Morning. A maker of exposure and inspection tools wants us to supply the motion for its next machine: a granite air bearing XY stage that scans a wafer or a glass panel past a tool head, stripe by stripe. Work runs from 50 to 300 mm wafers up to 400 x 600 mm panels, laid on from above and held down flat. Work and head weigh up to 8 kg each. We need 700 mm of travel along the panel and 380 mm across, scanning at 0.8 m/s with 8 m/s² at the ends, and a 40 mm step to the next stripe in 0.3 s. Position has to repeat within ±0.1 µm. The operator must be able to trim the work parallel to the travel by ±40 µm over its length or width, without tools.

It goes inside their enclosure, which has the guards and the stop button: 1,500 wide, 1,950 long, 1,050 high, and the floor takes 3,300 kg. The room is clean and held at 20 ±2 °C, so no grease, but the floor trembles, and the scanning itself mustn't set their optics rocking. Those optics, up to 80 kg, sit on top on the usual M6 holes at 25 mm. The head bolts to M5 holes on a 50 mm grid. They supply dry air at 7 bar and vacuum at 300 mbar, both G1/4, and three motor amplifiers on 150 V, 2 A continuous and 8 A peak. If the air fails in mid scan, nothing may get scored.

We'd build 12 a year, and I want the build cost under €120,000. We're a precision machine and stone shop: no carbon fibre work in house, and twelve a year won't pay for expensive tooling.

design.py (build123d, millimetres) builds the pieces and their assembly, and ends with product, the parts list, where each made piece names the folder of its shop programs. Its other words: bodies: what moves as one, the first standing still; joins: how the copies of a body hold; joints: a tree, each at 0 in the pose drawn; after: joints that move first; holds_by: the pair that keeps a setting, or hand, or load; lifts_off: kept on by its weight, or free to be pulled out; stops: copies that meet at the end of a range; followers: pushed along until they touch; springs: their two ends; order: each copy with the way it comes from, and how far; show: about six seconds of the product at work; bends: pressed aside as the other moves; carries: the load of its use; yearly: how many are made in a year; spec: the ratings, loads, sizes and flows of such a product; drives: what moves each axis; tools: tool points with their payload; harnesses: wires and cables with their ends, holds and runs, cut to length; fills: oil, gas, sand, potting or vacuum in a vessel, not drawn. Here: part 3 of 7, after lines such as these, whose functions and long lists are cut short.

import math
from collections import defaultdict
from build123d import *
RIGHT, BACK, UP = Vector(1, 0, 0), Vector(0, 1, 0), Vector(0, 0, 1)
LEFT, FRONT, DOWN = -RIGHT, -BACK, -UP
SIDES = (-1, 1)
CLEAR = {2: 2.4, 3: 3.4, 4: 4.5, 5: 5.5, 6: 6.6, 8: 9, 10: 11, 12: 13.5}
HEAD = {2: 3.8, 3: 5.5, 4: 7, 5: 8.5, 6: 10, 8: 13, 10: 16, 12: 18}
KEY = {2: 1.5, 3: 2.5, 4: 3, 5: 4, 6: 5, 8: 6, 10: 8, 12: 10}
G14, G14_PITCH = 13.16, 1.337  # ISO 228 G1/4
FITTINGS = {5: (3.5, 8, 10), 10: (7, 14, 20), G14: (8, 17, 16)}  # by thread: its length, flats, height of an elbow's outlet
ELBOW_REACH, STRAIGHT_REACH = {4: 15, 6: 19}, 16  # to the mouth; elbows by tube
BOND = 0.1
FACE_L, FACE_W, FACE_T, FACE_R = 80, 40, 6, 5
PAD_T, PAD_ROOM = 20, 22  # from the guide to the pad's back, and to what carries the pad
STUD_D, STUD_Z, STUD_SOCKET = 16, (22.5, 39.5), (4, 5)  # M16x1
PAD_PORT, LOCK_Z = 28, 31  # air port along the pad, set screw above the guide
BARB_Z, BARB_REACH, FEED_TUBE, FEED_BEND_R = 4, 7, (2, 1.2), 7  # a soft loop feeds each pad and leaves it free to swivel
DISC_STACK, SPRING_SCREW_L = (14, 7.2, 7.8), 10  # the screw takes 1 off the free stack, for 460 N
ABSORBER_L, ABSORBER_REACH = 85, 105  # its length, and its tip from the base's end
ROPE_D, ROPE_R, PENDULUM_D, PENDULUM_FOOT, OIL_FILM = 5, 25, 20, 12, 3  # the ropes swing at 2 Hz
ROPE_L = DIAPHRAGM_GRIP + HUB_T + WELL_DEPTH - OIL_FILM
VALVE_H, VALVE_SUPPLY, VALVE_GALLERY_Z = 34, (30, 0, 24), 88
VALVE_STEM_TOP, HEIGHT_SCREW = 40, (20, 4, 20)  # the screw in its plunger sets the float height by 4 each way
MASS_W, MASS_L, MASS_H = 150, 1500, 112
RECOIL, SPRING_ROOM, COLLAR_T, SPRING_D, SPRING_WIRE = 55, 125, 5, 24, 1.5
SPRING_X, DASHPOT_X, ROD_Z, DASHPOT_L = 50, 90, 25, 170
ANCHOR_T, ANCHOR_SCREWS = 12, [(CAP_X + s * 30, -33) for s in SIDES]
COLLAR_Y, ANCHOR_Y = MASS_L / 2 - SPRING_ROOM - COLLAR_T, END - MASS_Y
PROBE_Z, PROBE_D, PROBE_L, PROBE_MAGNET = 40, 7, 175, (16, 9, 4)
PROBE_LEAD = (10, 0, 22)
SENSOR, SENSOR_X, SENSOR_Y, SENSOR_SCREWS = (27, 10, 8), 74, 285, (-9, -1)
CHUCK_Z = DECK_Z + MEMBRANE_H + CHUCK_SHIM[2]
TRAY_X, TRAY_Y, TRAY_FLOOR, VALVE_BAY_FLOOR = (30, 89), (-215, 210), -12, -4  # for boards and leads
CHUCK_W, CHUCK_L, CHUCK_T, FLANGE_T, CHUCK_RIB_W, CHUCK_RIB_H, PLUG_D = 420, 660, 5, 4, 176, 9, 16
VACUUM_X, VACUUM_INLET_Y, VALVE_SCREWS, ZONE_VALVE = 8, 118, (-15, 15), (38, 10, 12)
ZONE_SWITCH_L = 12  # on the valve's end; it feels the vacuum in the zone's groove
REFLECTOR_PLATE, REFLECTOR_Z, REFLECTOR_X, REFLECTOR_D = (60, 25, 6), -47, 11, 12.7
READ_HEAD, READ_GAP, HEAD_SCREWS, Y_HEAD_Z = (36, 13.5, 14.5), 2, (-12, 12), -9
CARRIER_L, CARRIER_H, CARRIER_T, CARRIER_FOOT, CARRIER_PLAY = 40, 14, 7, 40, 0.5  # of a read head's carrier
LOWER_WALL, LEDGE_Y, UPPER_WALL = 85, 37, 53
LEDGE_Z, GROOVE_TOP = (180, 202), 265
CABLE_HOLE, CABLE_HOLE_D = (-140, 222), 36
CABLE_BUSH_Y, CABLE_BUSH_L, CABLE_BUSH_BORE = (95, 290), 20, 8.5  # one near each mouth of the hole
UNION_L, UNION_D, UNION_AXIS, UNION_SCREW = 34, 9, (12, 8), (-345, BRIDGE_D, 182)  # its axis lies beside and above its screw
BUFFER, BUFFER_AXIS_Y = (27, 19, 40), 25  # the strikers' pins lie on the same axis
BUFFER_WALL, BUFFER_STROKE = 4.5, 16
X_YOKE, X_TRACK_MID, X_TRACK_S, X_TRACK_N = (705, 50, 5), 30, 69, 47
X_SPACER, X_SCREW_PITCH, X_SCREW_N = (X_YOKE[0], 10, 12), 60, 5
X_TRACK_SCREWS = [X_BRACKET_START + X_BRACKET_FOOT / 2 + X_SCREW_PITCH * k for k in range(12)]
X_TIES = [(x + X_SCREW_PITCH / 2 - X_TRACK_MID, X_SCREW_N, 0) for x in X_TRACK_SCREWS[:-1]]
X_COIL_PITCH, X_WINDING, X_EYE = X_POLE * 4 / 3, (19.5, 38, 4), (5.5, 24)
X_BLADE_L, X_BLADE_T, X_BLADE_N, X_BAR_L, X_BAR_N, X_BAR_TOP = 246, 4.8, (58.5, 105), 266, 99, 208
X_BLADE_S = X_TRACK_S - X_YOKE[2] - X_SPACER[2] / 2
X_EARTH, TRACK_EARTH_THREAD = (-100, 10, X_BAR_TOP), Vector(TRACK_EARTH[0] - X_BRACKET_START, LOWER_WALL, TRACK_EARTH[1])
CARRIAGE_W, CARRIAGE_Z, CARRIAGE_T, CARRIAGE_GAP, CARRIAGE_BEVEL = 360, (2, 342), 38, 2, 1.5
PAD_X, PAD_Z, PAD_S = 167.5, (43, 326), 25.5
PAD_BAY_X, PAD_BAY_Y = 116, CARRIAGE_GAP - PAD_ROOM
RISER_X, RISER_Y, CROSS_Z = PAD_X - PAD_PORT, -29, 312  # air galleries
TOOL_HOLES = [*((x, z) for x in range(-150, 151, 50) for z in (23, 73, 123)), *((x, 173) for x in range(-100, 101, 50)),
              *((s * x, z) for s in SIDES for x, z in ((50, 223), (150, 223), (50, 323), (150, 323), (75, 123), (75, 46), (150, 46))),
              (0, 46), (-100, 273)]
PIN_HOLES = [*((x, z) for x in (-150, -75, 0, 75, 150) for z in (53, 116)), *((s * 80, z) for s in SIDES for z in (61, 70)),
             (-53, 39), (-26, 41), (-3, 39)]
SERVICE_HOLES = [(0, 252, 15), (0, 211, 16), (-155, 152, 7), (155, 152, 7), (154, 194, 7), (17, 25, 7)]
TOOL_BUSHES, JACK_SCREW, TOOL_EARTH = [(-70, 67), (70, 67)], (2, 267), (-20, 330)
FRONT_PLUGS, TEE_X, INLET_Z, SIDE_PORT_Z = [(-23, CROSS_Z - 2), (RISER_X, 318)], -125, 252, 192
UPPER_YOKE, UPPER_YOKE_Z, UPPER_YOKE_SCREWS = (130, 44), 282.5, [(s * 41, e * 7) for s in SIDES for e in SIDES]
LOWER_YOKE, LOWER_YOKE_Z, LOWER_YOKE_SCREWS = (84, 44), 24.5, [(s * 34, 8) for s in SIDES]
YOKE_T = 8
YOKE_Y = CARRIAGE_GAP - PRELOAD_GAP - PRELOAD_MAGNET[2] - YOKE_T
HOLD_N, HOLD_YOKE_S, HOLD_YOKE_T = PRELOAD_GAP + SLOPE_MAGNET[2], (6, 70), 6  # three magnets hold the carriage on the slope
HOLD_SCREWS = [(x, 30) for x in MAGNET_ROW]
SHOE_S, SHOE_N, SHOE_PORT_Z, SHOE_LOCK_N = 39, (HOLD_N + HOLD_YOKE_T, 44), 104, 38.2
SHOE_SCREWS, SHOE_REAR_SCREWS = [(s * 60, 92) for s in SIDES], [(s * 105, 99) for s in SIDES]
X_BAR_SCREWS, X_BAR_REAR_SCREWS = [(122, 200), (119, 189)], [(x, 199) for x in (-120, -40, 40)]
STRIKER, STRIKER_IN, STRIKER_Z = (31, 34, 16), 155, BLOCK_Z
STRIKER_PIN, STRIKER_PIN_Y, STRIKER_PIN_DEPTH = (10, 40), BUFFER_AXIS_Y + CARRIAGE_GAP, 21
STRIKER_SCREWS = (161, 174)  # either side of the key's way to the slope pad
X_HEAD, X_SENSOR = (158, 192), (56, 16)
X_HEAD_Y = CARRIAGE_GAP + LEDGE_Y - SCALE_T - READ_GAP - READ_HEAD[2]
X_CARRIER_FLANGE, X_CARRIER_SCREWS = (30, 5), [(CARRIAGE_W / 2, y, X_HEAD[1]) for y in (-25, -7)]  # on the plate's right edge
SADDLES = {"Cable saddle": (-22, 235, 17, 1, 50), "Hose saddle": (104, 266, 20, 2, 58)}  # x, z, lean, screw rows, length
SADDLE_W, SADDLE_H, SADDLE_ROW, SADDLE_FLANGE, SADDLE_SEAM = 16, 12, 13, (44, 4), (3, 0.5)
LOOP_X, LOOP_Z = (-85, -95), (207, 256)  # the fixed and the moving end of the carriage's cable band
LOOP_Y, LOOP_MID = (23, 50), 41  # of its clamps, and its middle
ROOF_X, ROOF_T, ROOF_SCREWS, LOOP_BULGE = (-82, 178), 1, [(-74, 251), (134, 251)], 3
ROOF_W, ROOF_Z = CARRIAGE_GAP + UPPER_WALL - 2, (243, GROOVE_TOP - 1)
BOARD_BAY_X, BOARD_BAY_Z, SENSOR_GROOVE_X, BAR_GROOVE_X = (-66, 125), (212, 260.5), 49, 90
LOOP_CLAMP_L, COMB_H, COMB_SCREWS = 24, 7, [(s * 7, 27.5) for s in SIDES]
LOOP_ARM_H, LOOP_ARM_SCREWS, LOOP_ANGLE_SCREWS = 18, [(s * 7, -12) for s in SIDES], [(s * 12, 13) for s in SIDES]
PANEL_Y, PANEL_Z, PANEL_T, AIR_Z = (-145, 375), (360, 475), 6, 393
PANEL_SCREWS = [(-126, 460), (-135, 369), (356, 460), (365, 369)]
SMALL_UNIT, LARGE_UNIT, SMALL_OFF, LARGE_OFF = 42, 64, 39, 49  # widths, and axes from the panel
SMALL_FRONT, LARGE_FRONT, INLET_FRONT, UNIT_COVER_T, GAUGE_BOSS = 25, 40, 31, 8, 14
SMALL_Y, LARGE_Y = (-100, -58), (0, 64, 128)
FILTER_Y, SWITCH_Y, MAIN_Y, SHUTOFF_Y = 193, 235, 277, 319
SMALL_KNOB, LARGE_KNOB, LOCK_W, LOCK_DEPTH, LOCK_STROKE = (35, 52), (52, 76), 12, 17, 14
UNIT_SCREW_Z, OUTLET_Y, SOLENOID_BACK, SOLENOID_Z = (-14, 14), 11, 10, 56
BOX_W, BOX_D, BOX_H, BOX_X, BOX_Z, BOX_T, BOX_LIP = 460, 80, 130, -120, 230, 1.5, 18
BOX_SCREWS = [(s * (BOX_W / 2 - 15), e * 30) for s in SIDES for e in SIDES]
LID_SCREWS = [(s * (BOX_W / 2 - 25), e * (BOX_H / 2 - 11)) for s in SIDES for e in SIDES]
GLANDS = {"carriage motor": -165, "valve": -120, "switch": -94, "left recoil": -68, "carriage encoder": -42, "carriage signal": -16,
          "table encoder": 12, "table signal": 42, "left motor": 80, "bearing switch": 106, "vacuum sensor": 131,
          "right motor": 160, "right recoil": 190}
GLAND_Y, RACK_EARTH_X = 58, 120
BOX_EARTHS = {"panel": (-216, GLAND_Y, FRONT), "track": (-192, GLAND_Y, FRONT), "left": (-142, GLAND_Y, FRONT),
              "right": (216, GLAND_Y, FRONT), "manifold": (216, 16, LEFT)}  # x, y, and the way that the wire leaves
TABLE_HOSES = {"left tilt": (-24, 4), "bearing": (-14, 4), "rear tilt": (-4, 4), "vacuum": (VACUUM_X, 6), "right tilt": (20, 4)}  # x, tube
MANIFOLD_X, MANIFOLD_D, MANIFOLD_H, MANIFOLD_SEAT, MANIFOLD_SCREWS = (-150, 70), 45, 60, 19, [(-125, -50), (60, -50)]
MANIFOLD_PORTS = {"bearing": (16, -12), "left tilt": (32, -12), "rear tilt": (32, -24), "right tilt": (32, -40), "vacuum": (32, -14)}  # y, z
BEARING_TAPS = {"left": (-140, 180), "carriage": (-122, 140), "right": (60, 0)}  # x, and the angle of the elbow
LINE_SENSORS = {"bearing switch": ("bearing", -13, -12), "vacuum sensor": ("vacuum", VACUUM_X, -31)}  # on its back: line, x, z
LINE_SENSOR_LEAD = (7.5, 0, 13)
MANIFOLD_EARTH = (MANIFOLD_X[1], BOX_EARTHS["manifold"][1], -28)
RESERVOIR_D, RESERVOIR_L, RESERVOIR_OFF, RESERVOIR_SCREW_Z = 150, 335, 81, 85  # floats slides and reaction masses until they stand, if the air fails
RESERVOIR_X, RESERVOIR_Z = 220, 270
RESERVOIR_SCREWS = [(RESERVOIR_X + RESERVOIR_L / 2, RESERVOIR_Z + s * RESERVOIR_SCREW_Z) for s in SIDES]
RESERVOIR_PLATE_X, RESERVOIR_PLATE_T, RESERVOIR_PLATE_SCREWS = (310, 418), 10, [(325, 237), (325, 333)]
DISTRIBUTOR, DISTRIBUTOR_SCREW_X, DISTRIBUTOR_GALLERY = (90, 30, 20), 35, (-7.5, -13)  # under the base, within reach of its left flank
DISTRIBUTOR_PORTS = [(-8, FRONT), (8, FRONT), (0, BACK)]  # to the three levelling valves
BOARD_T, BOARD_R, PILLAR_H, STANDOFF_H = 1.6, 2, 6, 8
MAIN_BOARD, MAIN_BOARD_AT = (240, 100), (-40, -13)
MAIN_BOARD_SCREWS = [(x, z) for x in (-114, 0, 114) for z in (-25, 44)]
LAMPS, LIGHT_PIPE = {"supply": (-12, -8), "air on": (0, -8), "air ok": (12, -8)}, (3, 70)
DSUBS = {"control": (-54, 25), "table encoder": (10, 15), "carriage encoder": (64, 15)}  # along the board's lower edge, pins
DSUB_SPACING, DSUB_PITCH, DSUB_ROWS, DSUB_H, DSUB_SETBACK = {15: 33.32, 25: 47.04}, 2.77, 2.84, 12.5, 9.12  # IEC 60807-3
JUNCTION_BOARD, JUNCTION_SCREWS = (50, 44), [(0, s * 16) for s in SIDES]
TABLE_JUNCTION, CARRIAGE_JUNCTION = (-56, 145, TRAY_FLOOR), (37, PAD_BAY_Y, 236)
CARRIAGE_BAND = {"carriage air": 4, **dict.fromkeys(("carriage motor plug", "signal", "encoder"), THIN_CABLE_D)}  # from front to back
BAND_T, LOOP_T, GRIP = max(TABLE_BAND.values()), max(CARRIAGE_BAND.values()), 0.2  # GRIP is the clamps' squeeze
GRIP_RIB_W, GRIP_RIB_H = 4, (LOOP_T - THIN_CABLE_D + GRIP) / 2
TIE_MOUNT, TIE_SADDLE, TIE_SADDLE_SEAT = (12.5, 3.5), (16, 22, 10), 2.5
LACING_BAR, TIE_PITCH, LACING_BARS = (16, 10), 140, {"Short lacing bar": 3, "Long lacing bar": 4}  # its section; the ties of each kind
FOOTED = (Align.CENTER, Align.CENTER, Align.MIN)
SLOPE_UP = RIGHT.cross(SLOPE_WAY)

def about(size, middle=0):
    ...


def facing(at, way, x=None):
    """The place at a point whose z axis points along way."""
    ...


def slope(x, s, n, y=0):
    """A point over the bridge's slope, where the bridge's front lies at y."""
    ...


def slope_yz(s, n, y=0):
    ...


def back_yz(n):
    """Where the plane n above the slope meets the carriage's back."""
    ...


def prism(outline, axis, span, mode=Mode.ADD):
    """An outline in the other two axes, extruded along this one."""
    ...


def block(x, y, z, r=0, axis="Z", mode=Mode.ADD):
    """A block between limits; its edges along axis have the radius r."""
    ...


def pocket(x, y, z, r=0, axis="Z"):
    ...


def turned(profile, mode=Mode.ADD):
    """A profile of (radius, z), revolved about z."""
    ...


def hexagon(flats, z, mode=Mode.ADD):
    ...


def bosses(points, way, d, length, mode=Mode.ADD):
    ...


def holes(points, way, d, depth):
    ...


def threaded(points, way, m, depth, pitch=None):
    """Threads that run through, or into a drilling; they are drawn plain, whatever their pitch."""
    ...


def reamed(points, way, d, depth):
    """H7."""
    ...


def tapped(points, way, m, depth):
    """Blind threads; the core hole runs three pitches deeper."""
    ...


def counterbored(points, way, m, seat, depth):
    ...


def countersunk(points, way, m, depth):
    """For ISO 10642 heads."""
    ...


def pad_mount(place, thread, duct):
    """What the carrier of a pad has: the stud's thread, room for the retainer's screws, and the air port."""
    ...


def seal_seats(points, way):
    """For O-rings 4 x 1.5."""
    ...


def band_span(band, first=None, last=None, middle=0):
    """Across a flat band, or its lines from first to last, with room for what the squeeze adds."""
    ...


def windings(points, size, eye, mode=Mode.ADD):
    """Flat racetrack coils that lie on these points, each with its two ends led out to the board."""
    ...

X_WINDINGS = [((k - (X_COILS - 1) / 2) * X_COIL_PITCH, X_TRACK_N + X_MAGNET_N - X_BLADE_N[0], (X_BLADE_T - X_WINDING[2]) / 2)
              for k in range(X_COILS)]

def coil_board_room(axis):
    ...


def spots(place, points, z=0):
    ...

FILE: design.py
def make_carriage_spacer():
    with BuildPart() as spacer:
        block(about(X_YOKE[0]), (0, X_SPACER[1]), (0, X_SPACER[2]))
        holes([(x - X_TRACK_MID, X_SCREW_N, 0) for x in X_TRACK_SCREWS], UP, CLEAR[4], X_SPACER[2])
        holes(X_TIES, UP, CLEAR[3], X_SPACER[2])
    return spacer.part


def make_carriage_potting():
    room = coil_board_room("Carriage")
    with BuildPart() as potting:
        block(about(X_BLADE_L), (0, X_BLADE_N[1] - X_BLADE_N[0]), (0, X_BLADE_T))
        windings(X_WINDINGS, X_WINDING, X_EYE, Mode.SUBTRACT)
        add(room, mode=Mode.SUBTRACT)
    return potting.part


def make_carriage_coil_bar():
    rear = slope_yz(X_TRACK_S - 3, X_BAR_N, CARRIAGE_GAP)
    near, far = about(X_BLADE_T, X_BLADE_S)
    with BuildPart() as bar:
        prism([back_yz(X_BAR_N), rear, (rear[0] - 9, X_BAR_TOP), (0, X_BAR_TOP)], "X", about(X_BAR_L))
        prism([slope_yz(s, n, CARRIAGE_GAP) for s, n in ((near, X_BAR_N - 1), (far, X_BAR_N - 1), (far, X_BLADE_N[1]), (near, X_BLADE_N[1]))],
              "X", about(X_BAR_L), Mode.SUBTRACT)
        tapped([(x, 0, z) for x, z in X_BAR_SCREWS], BACK, 5, 10)
        tapped([X_EARTH], DOWN, 4, 9)
        counterbored([(x, 32, z) for x, z in X_BAR_REAR_SCREWS], FRONT, 5, 16, 32)
    return bar.part


def front_pad(side, z):
    return facing((side * PAD_X, CARRIAGE_GAP, z), FRONT, LEFT * side)


def slope_pad(side):
    return facing(slope(side * PAD_X, PAD_S, 0, CARRIAGE_GAP), SLOPE_UP, LEFT * side)


ON_CARRIAGE_JUNCTION = facing(CARRIAGE_JUNCTION, BACK, RIGHT)


def saddle_place(name):
    x, z, lean, *_ = SADDLES[name]
    return facing((x, -CARRIAGE_T, z), FRONT, RIGHT.rotate(Axis.Y, lean))


def saddle_screws(name):
    return [(-SADDLE_W / 2 - SADDLE_ROW * (row + 0.5), e * (SADDLE_FLANGE[0] / 2 - 5)) for row in range(SADDLES[name][3]) for e in SIDES]


def make_carriage_plate():
    (low, high), edge = CARRIAGE_Z, CARRIAGE_W / 2

    def front(points):
        return [(x, -CARRIAGE_T, z) for x, z in points]

    def back(points, y=0):
        return [(x, y, z) for x, z in points]

    with BuildPart() as plate:
        block(about(CARRIAGE_W), (-CARRIAGE_T, 0), CARRIAGE_Z)
        chamfer(plate.faces().sort_by(Axis.Y)[0].edges(), CARRIAGE_BEVEL)
        # The back: bays for pads, magnets, sensors and the junction board, and grooves for their leads
        for side in SIDES:
            bay = (side * PAD_BAY_X, side * (edge + 10))
            pocket(bay, (PAD_BAY_Y, 0), (low - 10, PAD_Z[0] + FACE_W / 2 + 3), 6, "Y")
            pocket(bay, (PAD_BAY_Y, 0), (PAD_Z[1] - FACE_W / 2 - 3, high + 10), 6, "Y")
            pocket(about(SENSOR[1] + 2, side * X_SENSOR[0]), (-SENSOR[2], 0), (low - 10, 60), 4, "Y")
            pocket(about(10, side * SENSOR_GROOVE_X), (-SENSOR[2], 0), (48, 135), 4, "Y")
            for z in PAD_Z:
                pad_mount(front_pad(side, z), CARRIAGE_T, PAD_BAY_Y - RISER_Y)
        pocket(about(250), (PAD_BAY_Y, 0), (120, 168), 8, "Y")
        pocket(BOARD_BAY_X, (PAD_BAY_Y, 0), BOARD_BAY_Z, 8, "Y")
        pocket(about(12, BAR_GROOVE_X), (-12, 0), (160, BOARD_BAY_Z[0] + 8), 4, "Y")
        for (w, h), z in ((UPPER_YOKE, UPPER_YOKE_Z), (LOWER_YOKE, LOWER_YOKE_Z)):
            pocket(about(w + 2), (YOKE_Y, 0), about(h + 2, z), 4, "Y")
        # Air galleries
        risers = [(s * RISER_X, RISER_Y, high) for s in SIDES]
        holes(risers, DOWN, 4.2, high - PAD_Z[0] + 3)
        threaded(risers, DOWN, 5, 7)
        holes([(-edge, RISER_Y, CROSS_Z)], RIGHT, 4, CARRIAGE_W)
        holes([(-edge, RISER_Y, SIDE_PORT_Z)], RIGHT, 3, edge - RISER_X)
        tapped([(-edge, RISER_Y, SIDE_PORT_Z)], RIGHT, 5, 5)
        shoe_ports = back([(s * RISER_X, SHOE_PORT_Z) for s in SIDES])
        inlet = back([(-RISER_X, INLET_Z)])
        holes(shoe_ports + inlet, FRONT, 3, -RISER_Y)
        seal_seats(shoe_ports, FRONT)
        tapped(inlet, FRONT, 5, 5)
        holes(front([(TEE_X, CROSS_Z)]), BACK, 3, CARRIAGE_T + RISER_Y)
        tapped(front([(TEE_X, CROSS_Z)]), BACK, 5, 5)
        tapped(front(FRONT_PLUGS), BACK, 8, 8)
        for side in SIDES:
            tapped([(side * edge, RISER_Y, CROSS_Z)], LEFT * side, 5, 7)
            lock = Vector(side * PAD_X, CARRIAGE_GAP - LOCK_Z, 0)
            threaded([lock + UP * high], DOWN, 4, high - PAD_Z[1])
            holes([lock + UP * low], UP, CLEAR[4], 24)
            threaded([lock + UP * (low + 24)], UP, 4, PAD_Z[0] - low - 24)
            holes([slope(side * PAD_X, PAD_S, 60, CARRIAGE_GAP)], SLOPE_UP, 5, 145)  # the key's way to the slope pad's stud
        # The tool face
        tapped(front(TOOL_HOLES), BACK, 5, 10)
        reamed(front(PIN_HOLES), BACK, 4, 8)
        reamed(front(TOOL_BUSHES), BACK, 7.99, 8)  # for DIN 179 bushes, 8 n6
        tapped(front([TOOL_EARTH]), BACK, 6, 10)
        for x, z, d in SERVICE_HOLES:
            holes(front([(x, z)]), BACK, d, CARRIAGE_T)
        tapped([spot for name in SADDLES for spot in spots(saddle_place(name), saddle_screws(name))], BACK, 3, 7)
        # Screws of what the plate carries
        threaded(front([JACK_SCREW]), BACK, 10, CARRIAGE_T)
        counterbored(front([(x, UPPER_YOKE_Z + z) for x, z in UPPER_YOKE_SCREWS]), BACK, 5, 8, CARRIAGE_T)
        counterbored(front(X_BAR_SCREWS), BACK, 5, 6, CARRIAGE_T)
        counterbored(front(SHOE_SCREWS), BACK, 6, 10, CARRIAGE_T)
        counterbored(front([(s * x, STRIKER_Z) for s in SIDES for x in STRIKER_SCREWS]), BACK, 3, 3, CARRIAGE_T)
        tapped(back(SHOE_REAR_SCREWS), FRONT, 6, 14)
        tapped(back(X_BAR_REAR_SCREWS), FRONT, 5, 11)
        tapped(back([(x, LOWER_YOKE_Z + z) for x, z in LOWER_YOKE_SCREWS], YOKE_Y), FRONT, 5, 10)
        tapped(back([(s * X_SENSOR[0], X_SENSOR[1] - u) for s in SIDES for u in SENSOR_SCREWS], -SENSOR[2]), FRONT, 3, 7)
        tapped(X_CARRIER_SCREWS, LEFT, 4, 9)
        tapped(back([(LOOP_X[1] + x, LOOP_Z[1] + z) for x, z in LOOP_ARM_SCREWS]), FRONT, 4, 10)
        tapped(back(ROOF_SCREWS), FRONT, 4, 8)
        tapped(spots(ON_CARRIAGE_JUNCTION, JUNCTION_SCREWS), FRONT, 3, 6)
    return plate.part


def make_shoe_bar():
    """Carries the two pads that ride on the slope."""
    low, high = SHOE_N
    with BuildPart() as shoe:
        prism([back_yz(low), slope_yz(SHOE_S, low, CARRIAGE_GAP), slope_yz(SHOE_S, high, CARRIAGE_GAP), back_yz(high)], "X", about(CARRIAGE_W))
        for side in SIDES:
            prism([slope_yz(s, n, CARRIAGE_GAP) for s, n in ((-10, 0), (50, 0), (50, PAD_ROOM), (-10, PAD_ROOM))],
                  "X", (side * PAD_BAY_X, side * CARRIAGE_W / 2), Mode.SUBTRACT)
            pad_mount(slope_pad(side), high - PAD_ROOM, 10)
            threaded([slope(side * CARRIAGE_W / 2, PAD_S, SHOE_LOCK_N, CARRIAGE_GAP)], LEFT * side, 4, CARRIAGE_W / 2 - PAD_X)
            holes([(side * RISER_X, 0, SHOE_PORT_Z)], BACK, 2.5, 15.5)
        tapped([(x, 0, z) for x, z in SHOE_SCREWS], BACK, 6, 14)
        tapped([slope(x, s, low, CARRIAGE_GAP) for x, s in HOLD_SCREWS], SLOPE_UP, 5, 12)
        counterbored([(x, 38, z) for x, z in SHOE_REAR_SCREWS], FRONT, 6, 20, 38)
    return shoe.part


def make_slope_magnet_yoke():
    """y runs up the slope; the magnets hang under z = 0."""
    with BuildPart() as yoke:
        block(about(UPPER_YOKE[0]), HOLD_YOKE_S, (0, HOLD_YOKE_T), 4)
        countersunk([(x, s, 0) for x, s in HOLD_SCREWS], UP, 5, HOLD_YOKE_T)
    return yoke.part


def make_upper_magnet_yoke():
    with BuildPart() as yoke:
        block(about(UPPER_YOKE[0]), about(UPPER_YOKE[1]), (0, YOKE_T), 4)
        threaded([(x, y, 0) for x, y in UPPER_YOKE_SCREWS], UP, 5, YOKE_T)
    return yoke.part


def make_lower_magnet_yoke():
    with BuildPart() as yoke:
        block(about(LOWER_YOKE[0]), about(LOWER_YOKE[1]), (0, YOKE_T), 4)
        countersunk([(x, y, YOKE_T) for x, y in LOWER_YOKE_SCREWS], DOWN, 5, YOKE_T)
    return yoke.part


def make_striker():
    with BuildPart() as striker:
        block((0, STRIKER[0]), (0, STRIKER[1]), about(STRIKER[2]))
        block((CARRIAGE_W / 2 - STRIKER_IN, STRIKER[0]), (-10, 0), about(STRIKER[2]))  # its heel bears on the plate's edge
        tapped([(x - STRIKER_IN, 0, 0) for x in STRIKER_SCREWS], BACK, 3, 7)
        reamed([(STRIKER[0], STRIKER_PIN_Y, 0)], LEFT, STRIKER_PIN[0], STRIKER_PIN_DEPTH)
    return striker.part


def make_carriage_head_carrier():
    """From the plate's rear right edge. It shifts and rolls under its screws to align the read head, and draws out to the right."""
    (flange, t), head = X_CARRIER_FLANGE, X_HEAD[0] - CARRIAGE_W / 2
    tip, front = head - CARRIER_L / 2, X_HEAD_Y - 2 * CARRIER_T
    with BuildPart() as carrier:
        prism([(0, -flange), (t, -flange), (t, X_HEAD_Y), (tip, X_HEAD_Y), (tip, front), (0, front)], "Z", about(CARRIER_H))
        fillet(carrier.edges().filter_by(Axis.Z).sort_by_distance((0, front, 0))[0], 5)
        holes([(t, y, 0) for _, y, _ in X_CARRIER_SCREWS], LEFT, 4 + 2 * CARRIER_PLAY, t)
        tapped([(head + x, X_HEAD_Y, 0) for x in HEAD_SCREWS], FRONT, 3, 8)
    return carrier.part


def make_saddle(name):
    """A one-sided clamp for a line of the user's tool."""
    rows, length = SADDLES[name][3:]
    with BuildPart() as saddle:
        block(about(SADDLE_W), about(length), (0, SADDLE_H), 3)
        block((-SADDLE_W / 2 - rows * SADDLE_ROW, 0), about(SADDLE_FLANGE[0]), (0, SADDLE_FLANGE[1]))
        pocket(about(8), about(length), (0, 8))
        for row in range(1, rows):
            pocket(about(SADDLE_SEAM[0], -SADDLE_W / 2 - row * SADDLE_ROW), about(length), (SADDLE_FLANGE[1] - SADDLE_SEAM[1], SADDLE_H))
        holes([(u, v, 0) for u, v in saddle_screws(name)], UP, CLEAR[3], SADDLE_FLANGE[1])
    return saddle.part

def grip_rib(z, back=LOOP_Y[1]):
    """One in a comb and one under it bite the jackets of the carriage's cables; the hose passes beside them."""
    front, _ = band_span(CARRIAGE_BAND, "carriage motor plug", middle=LOOP_MID)
    block(about(GRIP_RIB_W), (front, back), (z, z + GRIP_RIB_H))


def make_loop_angle():
    """On the bridge's ledge, in the bridge's y; the carriage's lines lie on z = 0."""
    with BuildPart() as angle:
        under = LEDGE_Z[1] - LOOP_Z[0]
        prism([(LOOP_Y[0], under), (UPPER_WALL, under), (UPPER_WALL, 19), (LOOP_Y[1], 19), (LOOP_Y[1], 0), (LOOP_Y[0], 0)], "X", about(40))
        grip_rib(0)
        fillet(angle.edges().filter_by(Axis.Z).sort_by_distance((0, LOOP_Y[1], 0))[:2], 2.5)
        holes([(x, LOOP_Y[1], z) for x, z in LOOP_ANGLE_SCREWS], BACK, CLEAR[6], UPPER_WALL)
        threaded([(x, y, 0) for x, y in COMB_SCREWS], DOWN, 3, -under)
    return angle.part


def make_loop_arm():
    """On the carriage, in the bridge's y; the lines lie on z = 0."""
    with BuildPart() as arm:
        block(about(LOOP_CLAMP_L), (-CARRIAGE_GAP, LOOP_Y[1]), (-LOOP_ARM_H, 0))
        pocket(about(LOOP_CLAMP_L), (10, LOOP_Y[1]), (-LOOP_ARM_H, -6))
        grip_rib(0)
        holes([(x, -CARRIAGE_GAP, z) for x, z in LOOP_ARM_SCREWS], BACK, CLEAR[4], 12)
        threaded([(x, y, 0) for x, y in COMB_SCREWS], DOWN, 3, 6)
    return arm.part


def make_loop_comb():
    back, slot = LOOP_Y[1] - 0.2, band_span(CARRIAGE_BAND, middle=LOOP_MID)
    with BuildPart() as comb:
        block(about(LOOP_CLAMP_L), (LOOP_Y[0], back), (0, COMB_H))
        pocket(about(LOOP_CLAMP_L), slot, (0, LOOP_T))
        pocket(about(10), (slot[1], back), (0, 1))  # passes over the lower rib
        grip_rib(LOOP_T - GRIP_RIB_H, back)
        counterbored([(x, y, COMB_H) for x, y in COMB_SCREWS], DOWN, 3, 3.5, COMB_H)
    return comb.part


def make_loop_roof():
    """Travels with the band's upper run and keeps it off the stone; y = 0 is the carriage's back."""
    t, (low, top) = ROOF_T, ROOF_Z
    with BuildPart() as roof:
        prism([(0, low), (0, top), (ROOF_W, top), (ROOF_W, top - t), (t, top - t), (t, low)], "X", ROOF_X)
        for corner, r in (((0, 0, top), 2 * t), ((0, t, top - t), t)):
            fillet(roof.edges().sort_by_distance(corner)[0], r)
        holes([(x, 0, z) for x, z in ROOF_SCREWS], BACK, CLEAR[4], t)
    return roof.part


# ======== Air panel, manifold and connector box

UNIT_Y = (*SMALL_Y, *LARGE_Y, FILTER_Y, SWITCH_Y, MAIN_Y, SHUTOFF_Y)
PANEL_LEADS = {"switch": (SWITCH_Y - OUTLET_Y, 0), "valve": (SHUTOFF_Y, SOLENOID_Z)}
PANEL_EARTH = (0, MAIN_Y, 35)


def make_air_panel():
    """x = 0 lies on the stone; z = 0 is the height of the air passage."""
    with BuildPart() as panel:
        block((-PANEL_T, 0), PANEL_Y, [z - AIR_Z for z in PANEL_Z], 3, "X")
        holes([(0, y, z - AIR_Z) for y, z in PANEL_SCREWS], LEFT, CLEAR[6], PANEL_T)
        countersunk([(0, y, z) for y in UNIT_Y for z in UNIT_SCREW_Z], LEFT, 4, PANEL_T)
        holes([(0, y + OUTLET_Y, 0) for y in (*SMALL_Y, *LARGE_Y, SWITCH_Y)], LEFT, 16, PANEL_T)
        holes([(0, *at) for at in PANEL_LEADS.values()], LEFT, 10, PANEL_T)
        threaded([PANEL_EARTH], LEFT, 4, PANEL_T)
    return panel.part


def air_port(point, way, depth):
    """M5, with its drilling."""
    threaded([point], way, 5, 6.5)
    holes([point], way, 4.2, depth + 5)


def make_manifold():
    """Passes tilt air and vacuum to the table's band, and shares the bearing air among the four slides."""
    left, taps = MANIFOLD_X[0], [x for x, _ in BEARING_TAPS.values()]
    with BuildPart() as manifold:
        block(MANIFOLD_X, (0, MANIFOLD_D), (-MANIFOLD_H, 0))
        for line, (y, z) in MANIFOLD_PORTS.items():
            outlets = [TABLE_HOSES[line][0], *(taps if line == "bearing" else [])]
            for x in outlets:
                air_port((x, y, 0), DOWN, -LINE_SENSORS["vacuum sensor"][2] if line == "vacuum" else -z)
            if line == "vacuum":
                threaded([(VACUUM_X, MANIFOLD_D, z)], FRONT, G14, 9, pitch=G14_PITCH)
                holes([(VACUUM_X, MANIFOLD_D, z)], FRONT, 11.8, 18)
            else:
                air_port((left, y, z), RIGHT, max(outlets) - left)
        air_port((MANIFOLD_X[1], *MANIFOLD_PORTS["bearing"]), LEFT, 5)
        for line, x, z in LINE_SENSORS.values():
            air_port((x, MANIFOLD_D, z), FRONT, MANIFOLD_D - MANIFOLD_PORTS[line][0])
        tapped([MANIFOLD_EARTH], LEFT, 4, 9)
        counterbored([(x, MANIFOLD_D, z) for x, z in MANIFOLD_SCREWS], FRONT, 6, MANIFOLD_SEAT, MANIFOLD_D)
    return manifold.part


def make_distributor():
    """Hangs on z = 0, and shares the isolators' air among the levelling valves."""
    (w, length, h), (y, z) = DISTRIBUTOR, DISTRIBUTOR_GALLERY
    with BuildPart() as distributor:
        block(about(w), about(length), (-h, 0))
        air_port((-w / 2, y, z), RIGHT, w / 2 + DISTRIBUTOR_PORTS[1][0])
        for x, way in DISTRIBUTOR_PORTS:
            air_port((x, way.Y * length / 2, z), -way, length / 2 - way.Y * y)
        holes([(s * DISTRIBUTOR_SCREW_X, 0, 0) for s in SIDES], DOWN, CLEAR[6], h)
    return distributor.part


def make_reservoir_plate():
    """Another size of reservoir needs only another plate, and no new inserts; y = 0 lies on the stone, and z = 0 on the floor."""
    t = RESERVOIR_PLATE_T
    with BuildPart() as plate:
        block(RESERVOIR_PLATE_X, (0, t), about(2 * RESERVOIR_SCREW_Z + 20, RESERVOIR_Z), 3, "Y")
        countersunk([(x, t, z) for x, z in RESERVOIR_PLATE_SCREWS], FRONT, 6, t)
        threaded([(x, t, z) for x, z in RESERVOIR_SCREWS], FRONT, 6, t)
    return plate.part


def lacing(kind):
    """The x of a lacing bar's ties, and its two screws."""
    ties = [(k - (LACING_BARS[kind] - 1) / 2) * TIE_PITCH for k in range(LACING_BARS[kind])]
    return ties, [(s * (ties[-1] + 28), 0) for s in SIDES]


def make_lacing_bar(kind):
    """Each tie passes under it through a notch."""
    (w, h), (ties, screws) = LACING_BAR, lacing(kind)
    with BuildPart() as bar:
        block(about(2 * (screws[-1][0] + 12)), about(w), (0, h), 3)
        for x in ties:
            pocket(about(12, x), about(w), (0, 4))
        countersunk([(x, y, h) for x, y in screws], DOWN, 6, h)
    return bar.part


def gland_thread(line):
    return 16 if line in ("left motor", "right motor") else 12


def make_connector_box():
    with BuildPart() as box:
        block(about(BOX_W), (0, BOX_D), about(BOX_H), 2 * BOX_T, "X")
        pocket(about(BOX_W), (BOX_T, BOX_D - BOX_T), about(BOX_H - 2 * BOX_T), BOX_T, "X")
        pocket(about(BOX_W), (BOX_D / 2, BOX_D), about(BOX_H - 2 * BOX_LIP))
        holes([(x, 0, z) for x, z in BOX_SCREWS], BACK, CLEAR[6], BOX_T)
        holes([(MAIN_BOARD_AT[0] + x, 0, MAIN_BOARD_AT[1] + z) for x, z in MAIN_BOARD_SCREWS], BACK, 4.2, BOX_T)
        holes([(x, BOX_D, z) for x, z in LID_SCREWS], FRONT, 5.4, BOX_T)
        for line, x in GLANDS.items():
            holes([(x, GLAND_Y, BOX_H / 2)], DOWN, gland_thread(line) + 0.2, BOX_T)
        holes([(x, y, BOX_H / 2) for x, y, _ in BOX_EARTHS.values()], DOWN, 5.4, BOX_T)
        holes([(x, GLAND_Y, -BOX_H / 2) for line, x in GLANDS.items() if "motor" in line], UP, 16.2, BOX_T)
        holes([(RACK_EARTH_X, GLAND_Y, -BOX_H / 2)], UP, 5.4, BOX_T)
        for x, pins in DSUBS.values():
            pocket(about(DSUB_SPACING[pins] + 9, MAIN_BOARD_AT[0] - x), about(16, STANDOFF_H + BOARD_T + DSUB_H / 2),
                   (-BOX_H / 2, BOX_T - BOX_H / 2), 1)
    return box.part


LAMP_HOLES = [(MAIN_BOARD_AT[0] - x, BOX_D + BOX_T, MAIN_BOARD_AT[1] + z) for x, z in LAMPS.values()]


def make_box_lid():
    inside = BOX_W + 2 * BOX_T
    with BuildPart() as lid:
        block(about(inside + 2 * BOX_T), (-10, BOX_D + BOX_T), about(BOX_H), 2 * BOX_T)
        pocket(about(inside), (-20, BOX_D), about(BOX_H), BOX_T)
        pocket(about(2 * BOX_W), (-20, 1), about(BOX_H))
        holes([(x, BOX_D, z) for x, z in LID_SCREWS], BACK, CLEAR[4], BOX_T)
        reamed(LAMP_HOLES, FRONT, LIGHT_PIPE[0], BOX_T)
    return lid.part


# ======== Bought parts

def make_screw(kind, m, length):
    with BuildPart() as screw:
        if kind == "ISO4762":
            turned([(0, -length), (m / 2, -length), (m / 2, 0), (HEAD[m] / 2, 0), (HEAD[m] / 2, 0.9 * m), (HEAD[m] / 2 - 0.1 * m, m), (0, m)])
            hexagon(KEY[m], (0.45 * m, m), Mode.SUBTRACT)
        elif kind == "ISO7380":
            turned([(0, -length), (m / 2, -length), (m / 2, 0), (0.875 * m, 0), (0.875 * m, 0.1 * m),
                    (0.7 * m, 0.37 * m), (0.42 * m, 0.55 * m), (0, 0.55 * m)])
            hexagon(0.625 * m, (0.15 * m, m), Mode.SUBTRACT)
        elif kind == "ISO10642":
            turned([(0, -length), (m / 2, -length), (m / 2, -0.62 * m), (1.12 * m, 0), (0, 0)])
            hexagon(0.625 * m, (-0.4 * m, 0), Mode.SUBTRACT)
        elif kind == "ROD":
            bosses([(0, 0, 0)], DOWN, m, length)
        else:
            turned([(0, -length), (0.38 * m, -length), (m / 2, 0.12 * m - length), (m / 2, 0), (0, 0)])
            hexagon(m / 2, (-0.39 * m, 0), Mode.SUBTRACT)
    return screw.part


def make_spring_screw():
    r, length = STUD_D / 2, SPRING_SCREW_L
    with BuildPart() as screw:
        turned([(0, -length), (r - 0.6, -length), (r, 0.6 - length), (r, -0.6), (r - 0.6, 0), (0, 0)])
        hexagon(STUD_SOCKET[0], (-STUD_SOCKET[1], 0), Mode.SUBTRACT)
    return screw.part


def make_height_screw():
    d, head, length = HEIGHT_SCREW
    with BuildPart() as screw:
        turned([(0, -length), (2.5, -length), (2.5, 0), (d / 2, 0), (d / 2, head - 0.5), (d / 2 - 0.5, head), (0, head)])
    return screw.part


def make_nut(m, flats, height):
    with BuildPart() as nut:
        hexagon(flats, (0, height))
        holes([(0, 0, 0)], UP, m, height)
    return nut.part


def make_sleeve(d, bore, length):
    with BuildPart() as sleeve:
        turned([(bore / 2, 0), (d / 2, 0), (d / 2, length), (bore / 2, length)])
    return sleeve.part


def make_dowel_pin(d, length):
    """h8, with a lead-in: a slip fit for retaining compound."""
    r = d / 2 - 0.011
    with BuildPart() as pin:
        turned([(0, 0), (r - 0.5, 0), (r, 2), (r, length - 0.6), (r - 0.6, length), (0, length)])
    return pin.part


def make_centring_spring():
    return make_sleeve(SPRING_D, SPRING_D - 2 * SPRING_WIRE, SPRING_ROOM)


def make_o_ring(bore, cord):
    with BuildPart() as ring:
        Torus((bore + cord) / 2, cord / 2)
    return ring.part


def make_slab(size):
    with BuildPart() as slab:
        Box(*size, align=FOOTED)
    return slab.part


def make_fitting(thread, tube, outlets=(RIGHT,), knob=0):
    """A swivel push-in fitting with outlets along these ways."""
    stem, flats, high = FITTINGS[thread]
    d, reach = tube * 1.5 + 3, ELBOW_REACH[tube]
    with BuildPart() as fitting:
        hexagon(flats, (0, 4))
        bosses([(0, 0, 0)], DOWN, thread, stem)
        bosses([(0, 0, 4)], UP, d + 0.6, high + d / 2 - 3)
        if knob:
            hexagon(8, (high, high + d / 2 + knob))
        for way in outlets:
            bosses([(0, 0, high)], way, d, reach - 2.5)
            bosses([UP * high + way * (reach - 2.5)], way, d - 2, 1.3)
            bosses([UP * high + way * (reach - 1.2)], way, d, 1.2)
        for way in outlets:
            holes([UP * high + way * reach], -way, tube, 10)
            holes([(0, 0, high)], way, tube / 2, reach)
        holes([(0, 0, -stem)], UP, min(tube, thread) / 2 + 0.4, stem + high + 2)
    return fitting.part


def make_straight_fitting(tube):
    r, stem, top = 0.75 * tube + 1.5, FITTINGS[5][0], STRAIGHT_REACH
    with BuildPart() as fitting:
        turned([(1.3, -stem), (2.5, -stem), (2.5, 0), (r, 0), (r, top), (tube / 2, top), (tube / 2, 6), (1.3, 6)])
    return fitting.part


def make_hose_union():
    """Along x, with a lug for the screw at the origin."""
    y, z = UNION_AXIS
    with BuildPart() as union:
        block(about(14), (-7, y + UNION_D / 2), (0, TIE_SADDLE_SEAT), 3)
        block(about(14), about(6, y), (0, z))
        bosses([(-UNION_L / 2, y, z)], RIGHT, UNION_D, UNION_L)
        for side in SIDES:
            holes([(side * UNION_L / 2, y, z)], LEFT * side, 4, 12)
        holes([(-UNION_L / 2, y, z)], RIGHT, 2.6, UNION_L)
        holes([(0, 0, 0)], UP, CLEAR[6], TIE_SADDLE_SEAT)
    return union.part


def make_barbed_elbow():
    with BuildPart() as elbow:
        hexagon(4.5, (0, 2))
        bosses([(0, 0, 0)], DOWN, 3, 3)
        bosses([(0, 0, 2)], UP, 4.4, BARB_Z + 0.5)
        bosses([UP * BARB_Z], RIGHT, FEED_TUBE[1] + 0.1, BARB_REACH)
        holes([(0, 0, -3)], UP, 1.6, BARB_Z + 4)
        holes([UP * BARB_Z], RIGHT, 0.9, BARB_REACH)
    return elbow.part


def make_feed_tube():
    """From the barb of an elbow at the origin to the one beside it."""
    start, bend, across = 2.5, BARB_REACH + 0.5, 2 * FEED_BEND_R
    with BuildPart() as tube:
        with BuildLine():
            Line((start, 0), (bend, 0))
            CenterArc((bend, FEED_BEND_R), FEED_BEND_R, -90, 180)
            Line((bend, across), (start, across))
        with BuildSketch(Plane.YZ.offset(start)):
            Circle(FEED_TUBE[0] / 2)
            Circle(FEED_TUBE[1] / 2, mode=Mode.SUBTRACT)
        sweep()
    return tube.part


def make_vacuum_bellows():
    """Drawn as fitted, 2 shorter than it is free; z = 0 is its shoulder."""
    top, waist, fold, wall = CHUCK_Z - CHUCK_RIB_H - VALVE_BAY_FLOOR, 3.5, 5.5, 0.8
    outside = [((waist, fold)[k % 2], 5 + k * (top - 5) / 5) for k in range(6)]
    with BuildPart() as bellows:
        turned([(0, -FITTINGS[5][0]), (2.5, -FITTINGS[5][0]), (2.5, 0), (waist, 0), *outside, *((r - wall, z) for r, z in reversed(outside)), (0, 5)])
        hexagon(FITTINGS[5][1], (0, 3))
        holes([(0, 0, -FITTINGS[5][0])], UP, 2.5, top)
    return bellows.part


def make_line_sensor():
    """z = 0 is its shoulder; its lead leaves along x."""
    with BuildPart() as sensor:
        turned([(0, -FITTINGS[5][0]), (2.5, -FITTINGS[5][0]), (2.5, 4), (6, 4), (6, 17), (5, 18), (0, 18)])
        hexagon(FITTINGS[5][1], (0, 4))
        bosses([LINE_SENSOR_LEAD], LEFT, 5, 3)
        holes([(0, 0, -FITTINGS[5][0])], UP, 2, 8)
    return sensor.part


def make_blanking_plug():
    with BuildPart() as plug:
        turned([(0, 0), (2, 0), (2, 13), (3, 13), (3, 40), (0, 40)])
    return plug.part


def make_retroreflector():
    r = REFLECTOR_D / 2
    with BuildPart() as reflector:
        turned([(0, 0), (r, 0), (r, 8), (r - 1, 8), (0, 4)])
    return reflector.part


def make_clinch_nut():
    with BuildPart() as nut:
        turned([(2, -0.9), (2.7, -0.9), (2.7, 0), (3.95, 0), (3.95, 2), (2, 2)])
    return nut.part


def make_relief_valve():
    """From its port along z; it stands up along x, with a ring to vent it by hand."""
    axis = 28
    with BuildPart() as valve:
        hexagon(14, (0, 6))
        bosses([(0, 0, 0)], DOWN, 10, 7)
        bosses([(0, 0, 6)], UP, 13, axis - 6)
        for x, d, length in ((-9, 16, 22), (13, 21, 6), (19, 18, 34), (53, 20, 7), (60, 5, 18)):
            bosses([(x, 0, axis)], RIGHT, d, length)
        with Locations((84, 0, axis)):
            Torus(7, 1)
        holes([(0, 0, -7)], UP, 5, axis + 7)
        holes([(30, 0, axis + 10)], DOWN, 4, 10)
    return valve.part


def make_levelling_valve():
    """Fills and vents the isolator through its stem."""
    with BuildPart() as valve:
        turned([(1.5, -9), (6, -9), (6, 0), (18, 0), (18, VALVE_H), (4.05, VALVE_H), (4.05, VALVE_H - 28), (1.5, VALVE_H - 28)])
        bosses([VALVE_SUPPLY], LEFT, 12, 18)
        holes([VALVE_SUPPLY], LEFT, 6, 10)
        holes([VALVE_SUPPLY], LEFT, 3, VALVE_SUPPLY[0])
    return valve.part


def make_pendulum_rope():
    """z = 0 is under its head; the other end is a swaged stud."""
    r, sleeve, stud = ROPE_D / 2, -18, PENDULUM_FOOT + 10 - ROPE_L
    with BuildPart() as rope:
        turned([(0, -ROPE_L), (4, -ROPE_L), (4, stud), (r, stud + 1), (r, sleeve - 1), (4, sleeve), (4, 0), (0, 0)])
        hexagon(13, (0, 6))
    return rope.part


def make_valve_plunger():
    with BuildPart() as plunger:
        turned([(0, VALVE_H - 20), (4, VALVE_H - 20), (4, VALVE_STEM_TOP), (0, VALVE_STEM_TOP)])
        holes([UP * VALVE_STEM_TOP], DOWN, 5, 16)
    return plunger.part


def make_shock_absorber():
    """z = 0 is its tip."""
    with BuildPart() as absorber:
        turned([(0, -ABSORBER_L), (6, -ABSORBER_L), (6, -22), (2, -22), (2, -9), (5, -9), (5, 0), (0, 0)])
    return absorber.part


def make_ring_buffer():
    length, width, height = BUFFER
    with BuildPart() as buffer:
        with BuildSketch(Plane.XZ):
            with Locations((length / 2, 0)):
                RectangleRounded(length, height, 12.5)
                RectangleRounded(length - 2 * BUFFER_WALL, height - 2 * BUFFER_WALL, 8, mode=Mode.SUBTRACT)
        extrude(amount=width / 2, both=True)
        bosses([(0, 0, 0)], LEFT, 5, 14)
        bosses([(4, 0, 0)], RIGHT, 8, length - BUFFER_WALL - BUFFER_STROKE - 4)
    return buffer.part


def make_dashpot():
    with BuildPart() as dashpot:
        turned([(0, 0), (9.9, 0), (9.9, DASHPOT_L), (4.05, DASHPOT_L), (4.05, 3), (0, 3)])
    return dashpot.part


def make_dashpot_rod():
    """z = 0 is its shoulder on the anchor plate."""
    length = ANCHOR_Y - MASS_L / 2 + DASHPOT_L / 2
    with BuildPart() as rod:
        turned([(0, -length), (4, -length), (4, 0), (3, 0), (3, ANCHOR_T + 10), (0, ANCHOR_T + 10)])
    return rod.part


def make_recoil_sensor():
    """z = 0 is its shoulder; the probe points down."""
    r, tip = PROBE_D / 2, -ANCHOR_T - PROBE_L
    with BuildPart() as sensor:
        turned([(0, tip), (r, tip), (r, -ANCHOR_T), (6, -ANCHOR_T), (6, 0), (9, 0), (9, 29), (8, 30), (0, 30)])
        hexagon(19, (0, 8))
        bosses([PROBE_LEAD], LEFT, 8, 4)
    return sensor.part


def make_air_reservoir():
    """Along z from its port; its cradle lies on the reservoir plate at -x."""
    r, dome = RESERVOIR_D / 2, 10
    with BuildPart() as reservoir:
        bosses([(0, 0, dome)], UP, RESERVOIR_D, RESERVOIR_L - dome)
        fillet(reservoir.edges().filter_by(GeomType.CIRCLE), RESERVOIR_D / 3)
        offset(amount=-1.5, mode=Mode.SUBTRACT)
        bosses([(0, 0, 0)], UP, 20, dome)
        block((-RESERVOIR_OFF, 3 - RESERVOIR_OFF), about(2 * RESERVOIR_SCREW_Z + 20), about(60, RESERVOIR_L / 2), 6, "X")
        block((-RESERVOIR_OFF, 1.2 - r), about(18), about(60, RESERVOIR_L / 2))
        holes([(0, 0, 0)], UP, G14, dome + 2)
        holes([(-RESERVOIR_OFF, s * RESERVOIR_SCREW_Z, RESERVOIR_L / 2) for s in SIDES], RIGHT, CLEAR[6], 3)
    return reservoir.part


def make_read_head():
    with BuildPart() as head:
        block(about(READ_HEAD[0]), about(READ_HEAD[1]), (0, READ_HEAD[2]), 1.5)
        counterbored([(x, 0, READ_HEAD[2]) for x in HEAD_SCREWS], DOWN, 3, 4.5, READ_HEAD[2])
    return head.part


def make_limit_sensor():
    with BuildPart() as sensor:
        block(about(SENSOR[0]), about(SENSOR[1]), (0, SENSOR[2]), 1)
        counterbored([(x, 0, SENSOR[2]) for x in SENSOR_SCREWS], DOWN, 3, 3.5, SENSOR[2])
    return sensor.part


def make_zone_valve():
    with BuildPart() as valve:
        block((-ZONE_VALVE[0] / 2 - ZONE_SWITCH_L, ZONE_VALVE[0] / 2), about(ZONE_VALVE[1]), (0, ZONE_VALVE[2]), 1)
        counterbored([(x, 0, ZONE_VALVE[2]) for x in VALVE_SCREWS], DOWN, 2, 4.5, ZONE_VALVE[2])
        pocket((-1, VACUUM_X + 1), about(2), (3, 5))
        holes([(x, 0, 0) for x in (0, VACUUM_X)], UP, 2.5, 4)
    return valve.part


def make_board_pillar():
    with BuildPart() as pillar:
        hexagon(5.5, (0, PILLAR_H))
        bosses([(0, 0, 0)], DOWN, 3, 5)
        holes([(0, 0, PILLAR_H)], DOWN, 3, 5.2)
    return pillar.part


def make_gland(thread, cable):
    """Drawn shut on its cable."""
    flats, cap, height = {12: (15, 16.7, 22), 16: (19, 21.2, 25)}[thread]
    r = thread / 2
    with BuildPart() as gland:
        turned([(0, -8), (r, -8), (r, 5.5), (cap / 2, 5.5), (cap / 2, height - 6), (0.4 * flats, height), (0, height)])
        hexagon(flats, (0, 3.5))
        holes([(0, 0, -8)], UP, cable, height + 8)
    return gland.part


def make_light_pipe():
    """z = 0 is under its head."""
    d, length = LIGHT_PIPE
    with BuildPart() as pipe:
        turned([(0, -length), (d / 2 - 0.1, -length), (d / 2 - 0.1, -3), (d / 2 + 0.04, -2), (d / 2 + 0.04, 0), (2, 0), (1.6, 0.8), (0, 1.2)])
    return pipe.part


def make_grommet():
    with BuildPart() as grommet:
        turned([(2, -1.5), (7, -1.5), (7, 0), (5.1, 0), (5.1, PANEL_T - 1), (4.5, PANEL_T), (2, PANEL_T)])
    return grommet.part


def make_cable_bush():
    """Slit on one side, so that it goes on a bundle with plugs; its two ribs wedge it in the stone."""
    r, bore, length = CABLE_HOLE_D / 2, CABLE_BUSH_BORE / 2, CABLE_BUSH_L
    ribs = [(r + out, z + up) for z in (0, length / 2) for out, up in ((-1, 0), (0.2, 4), (0.2, 9))]
    with BuildPart() as bush:
        turned([(bore + 1, 0), *ribs, (r - 1, length), (bore + 1, length), (bore, length - 2), (bore, 2)])
        pocket((0, r + 1), about(0.4), (0, length))
    return bush.part


def make_tie_mount():
    """The lines lie along x on its bridge."""
    side, height = TIE_MOUNT
    with BuildPart() as mount:
        block(about(side), about(side), (0, 1.2), 1.5)
        block(about(0.6 * side), about(0.4 * side), (0, height))
        pocket(about(0.3 * side), about(side), (1.2, height - 1))
    return mount.part


def make_tie_saddle():
    """The lines lie along x, and the tie passes over the screw's head."""
    length, w, height = TIE_SADDLE
    with BuildPart() as saddle:
        block(about(length), about(w), (0, height), 4)
        pocket(about(5), about(w), (height - 4, height - 2))
        counterbored([(0, 0, height)], DOWN, 6, height - TIE_SADDLE_SEAT, height)
    return saddle.part


def make_dsub(pins):
    """An angled header with jack posts; z = 0 is its flange, at the board's edge."""
    spacing, taper = DSUB_SPACING[pins], 80
    posts = [(s * spacing / 2, 0, 0) for s in SIDES]
    with BuildPart() as dsub:
        block(about(spacing + 6), about(DSUB_H), (-DSUB_H, 0), 1)
        with BuildSketch() as shell:
            Trapezoid(spacing - 6.5, 9.2, taper, rotation=180)
            fillet(shell.vertices(), 3)
            offset(amount=-0.4, mode=Mode.SUBTRACT)
        extrude(amount=6)
        bosses([((k - pins // 2) * DSUB_PITCH / 2, (-1) ** k * DSUB_ROWS / 2, 0) for k in range(pins)], UP, 1, 5)
        with BuildSketch(), Locations(*posts):
            RegularPolygon(2.4, 6, major_radius=False, rotation=30)
        extrude(amount=5)
        holes(posts, UP, 2.8, 5)
    return dsub.part


def make_motor_socket():
    with BuildPart() as socket:
        turned([(0, -10), (8, -10), (8, 3), (8.5, 3), (8.5, 20), (7, 20), (7, 10), (0, 10)])
        hexagon(21, (0, 3))
    return socket.part


def air_unit(width, off, front, z, outlet=False, gauge=False):
    """The body that all units of the air set share, with its front cover, its passage and its stand."""
    face, half = front + UNIT_COVER_T, 0.4 * width
    block((face, off - 16), about(width), z, 3)
    prism([(face, -half), (front + 3, -half), (front, 3 - half), (front, half - 3), (front + 3, half), (face, half)], "Z", (z[0] + 1, z[1] - 1))
    block((off - 16, off), about(width - 6), about(40))
    holes([(off - SMALL_OFF, -width / 2, 0)], BACK, 8, width)
    holes([(off, 0, z) for z in UNIT_SCREW_Z], LEFT, 4, 10)
    if outlet:
        holes([(off, OUTLET_Y, 0)], LEFT, 5, 5)
        holes([(off, OUTLET_Y, 0)], LEFT, 3, off)
    if gauge:
        bosses([(front, 0, 0)], LEFT, 19, GAUGE_BOSS)
        holes([(front - GAUGE_BOSS, 0, 0)], RIGHT, 10, 8)
        holes([(front - GAUGE_BOSS, 0, 0)], RIGHT, 2, GAUGE_BOSS - front + off - SMALL_OFF)


def make_small_regulator():
    with BuildPart() as unit:
        bosses([(0, 0, 24)], UP, 29, 16)
        bosses([(0, 0, 40)], UP, 19.9, 30)
        block((-18, 22), about(38), (-40, -28), 5)
        air_unit(SMALL_UNIT, SMALL_OFF, -SMALL_FRONT, (-28, 24), True, True)
        holes([(0, -SMALL_UNIT / 2, 0)], BACK, G14, 10)
    return unit.part


def make_precision_regulator():
    with BuildPart() as unit:
        block(about(62), about(LARGE_UNIT - 3), (44, 74), 4)
        turned([(0, 74), (21, 74), (26, 84), (26, 90), (14.95, 90), (14.95, 144), (0, 144)])
        air_unit(LARGE_UNIT, LARGE_OFF, -LARGE_FRONT, (-34, 44), True, True)
    return unit.part


def make_filter_regulator():
    with BuildPart() as unit:
        turned([(0, 26), (14.5, 26), (14.5, 37), (9.95, 37), (9.95, 67), (0, 67)])
        turned([(0, -24), (19, -24), (19, -92), (6, -102), (6, -138), (0, -138)])
        air_unit(SMALL_UNIT, SMALL_OFF, -INLET_FRONT, (-24, 26))
    return unit.part


def make_fine_filter():
    with BuildPart() as unit:
        turned([(0, -24), (20, -24), (20, -122), (16, -128), (0, -128)])
        air_unit(SMALL_UNIT, SMALL_OFF, -SMALL_FRONT, (-24, 26))
    return unit.part


def make_pressure_switch():
    with BuildPart() as unit:
        air_unit(SMALL_UNIT, SMALL_OFF, -INLET_FRONT, (-24, 26), True, True)
    return unit.part


def make_shutoff_valve():
    with BuildPart() as unit:
        block((-24, 18), about(34), (26, 44), 3)
        block((-22, SOLENOID_BACK), about(22), (44, 80), 2)
        air_unit(SMALL_UNIT, SMALL_OFF, -INLET_FRONT, (-24, 26))
        holes([(0, SMALL_UNIT / 2, 0)], FRONT, G14, 10)
    return unit.part


def make_unit_link(length):
    """Joins two sizes of the air set."""
    with BuildPart() as link:
        turned([(3, -4), (4, -4), (4, 0), (18, 0), (18, length), (4, length), (4, length + 4), (3, length + 4)])
    return link.part


def make_end_plate():
    with BuildPart() as plate:
        block(about(36), about(36), (0, 4), 2)
        bosses([(0, 0, 0)], DOWN, G14, 8)
        holes([(0, 0, 4)], DOWN, 10, 8)
    return plate.part


def make_knob(d, height, bore):
    with BuildPart() as knob:
        Cylinder(d / 2, height, align=FOOTED)
        fillet(knob.edges().sort_by(Axis.Z)[-1], 3)
        pocket((-d / 2, LOCK_STROKE), about(LOCK_W + BOND), (height - LOCK_DEPTH, height))
        holes([(0, 0, 0)], UP, bore, height - LOCK_DEPTH - 3)
    return knob.part
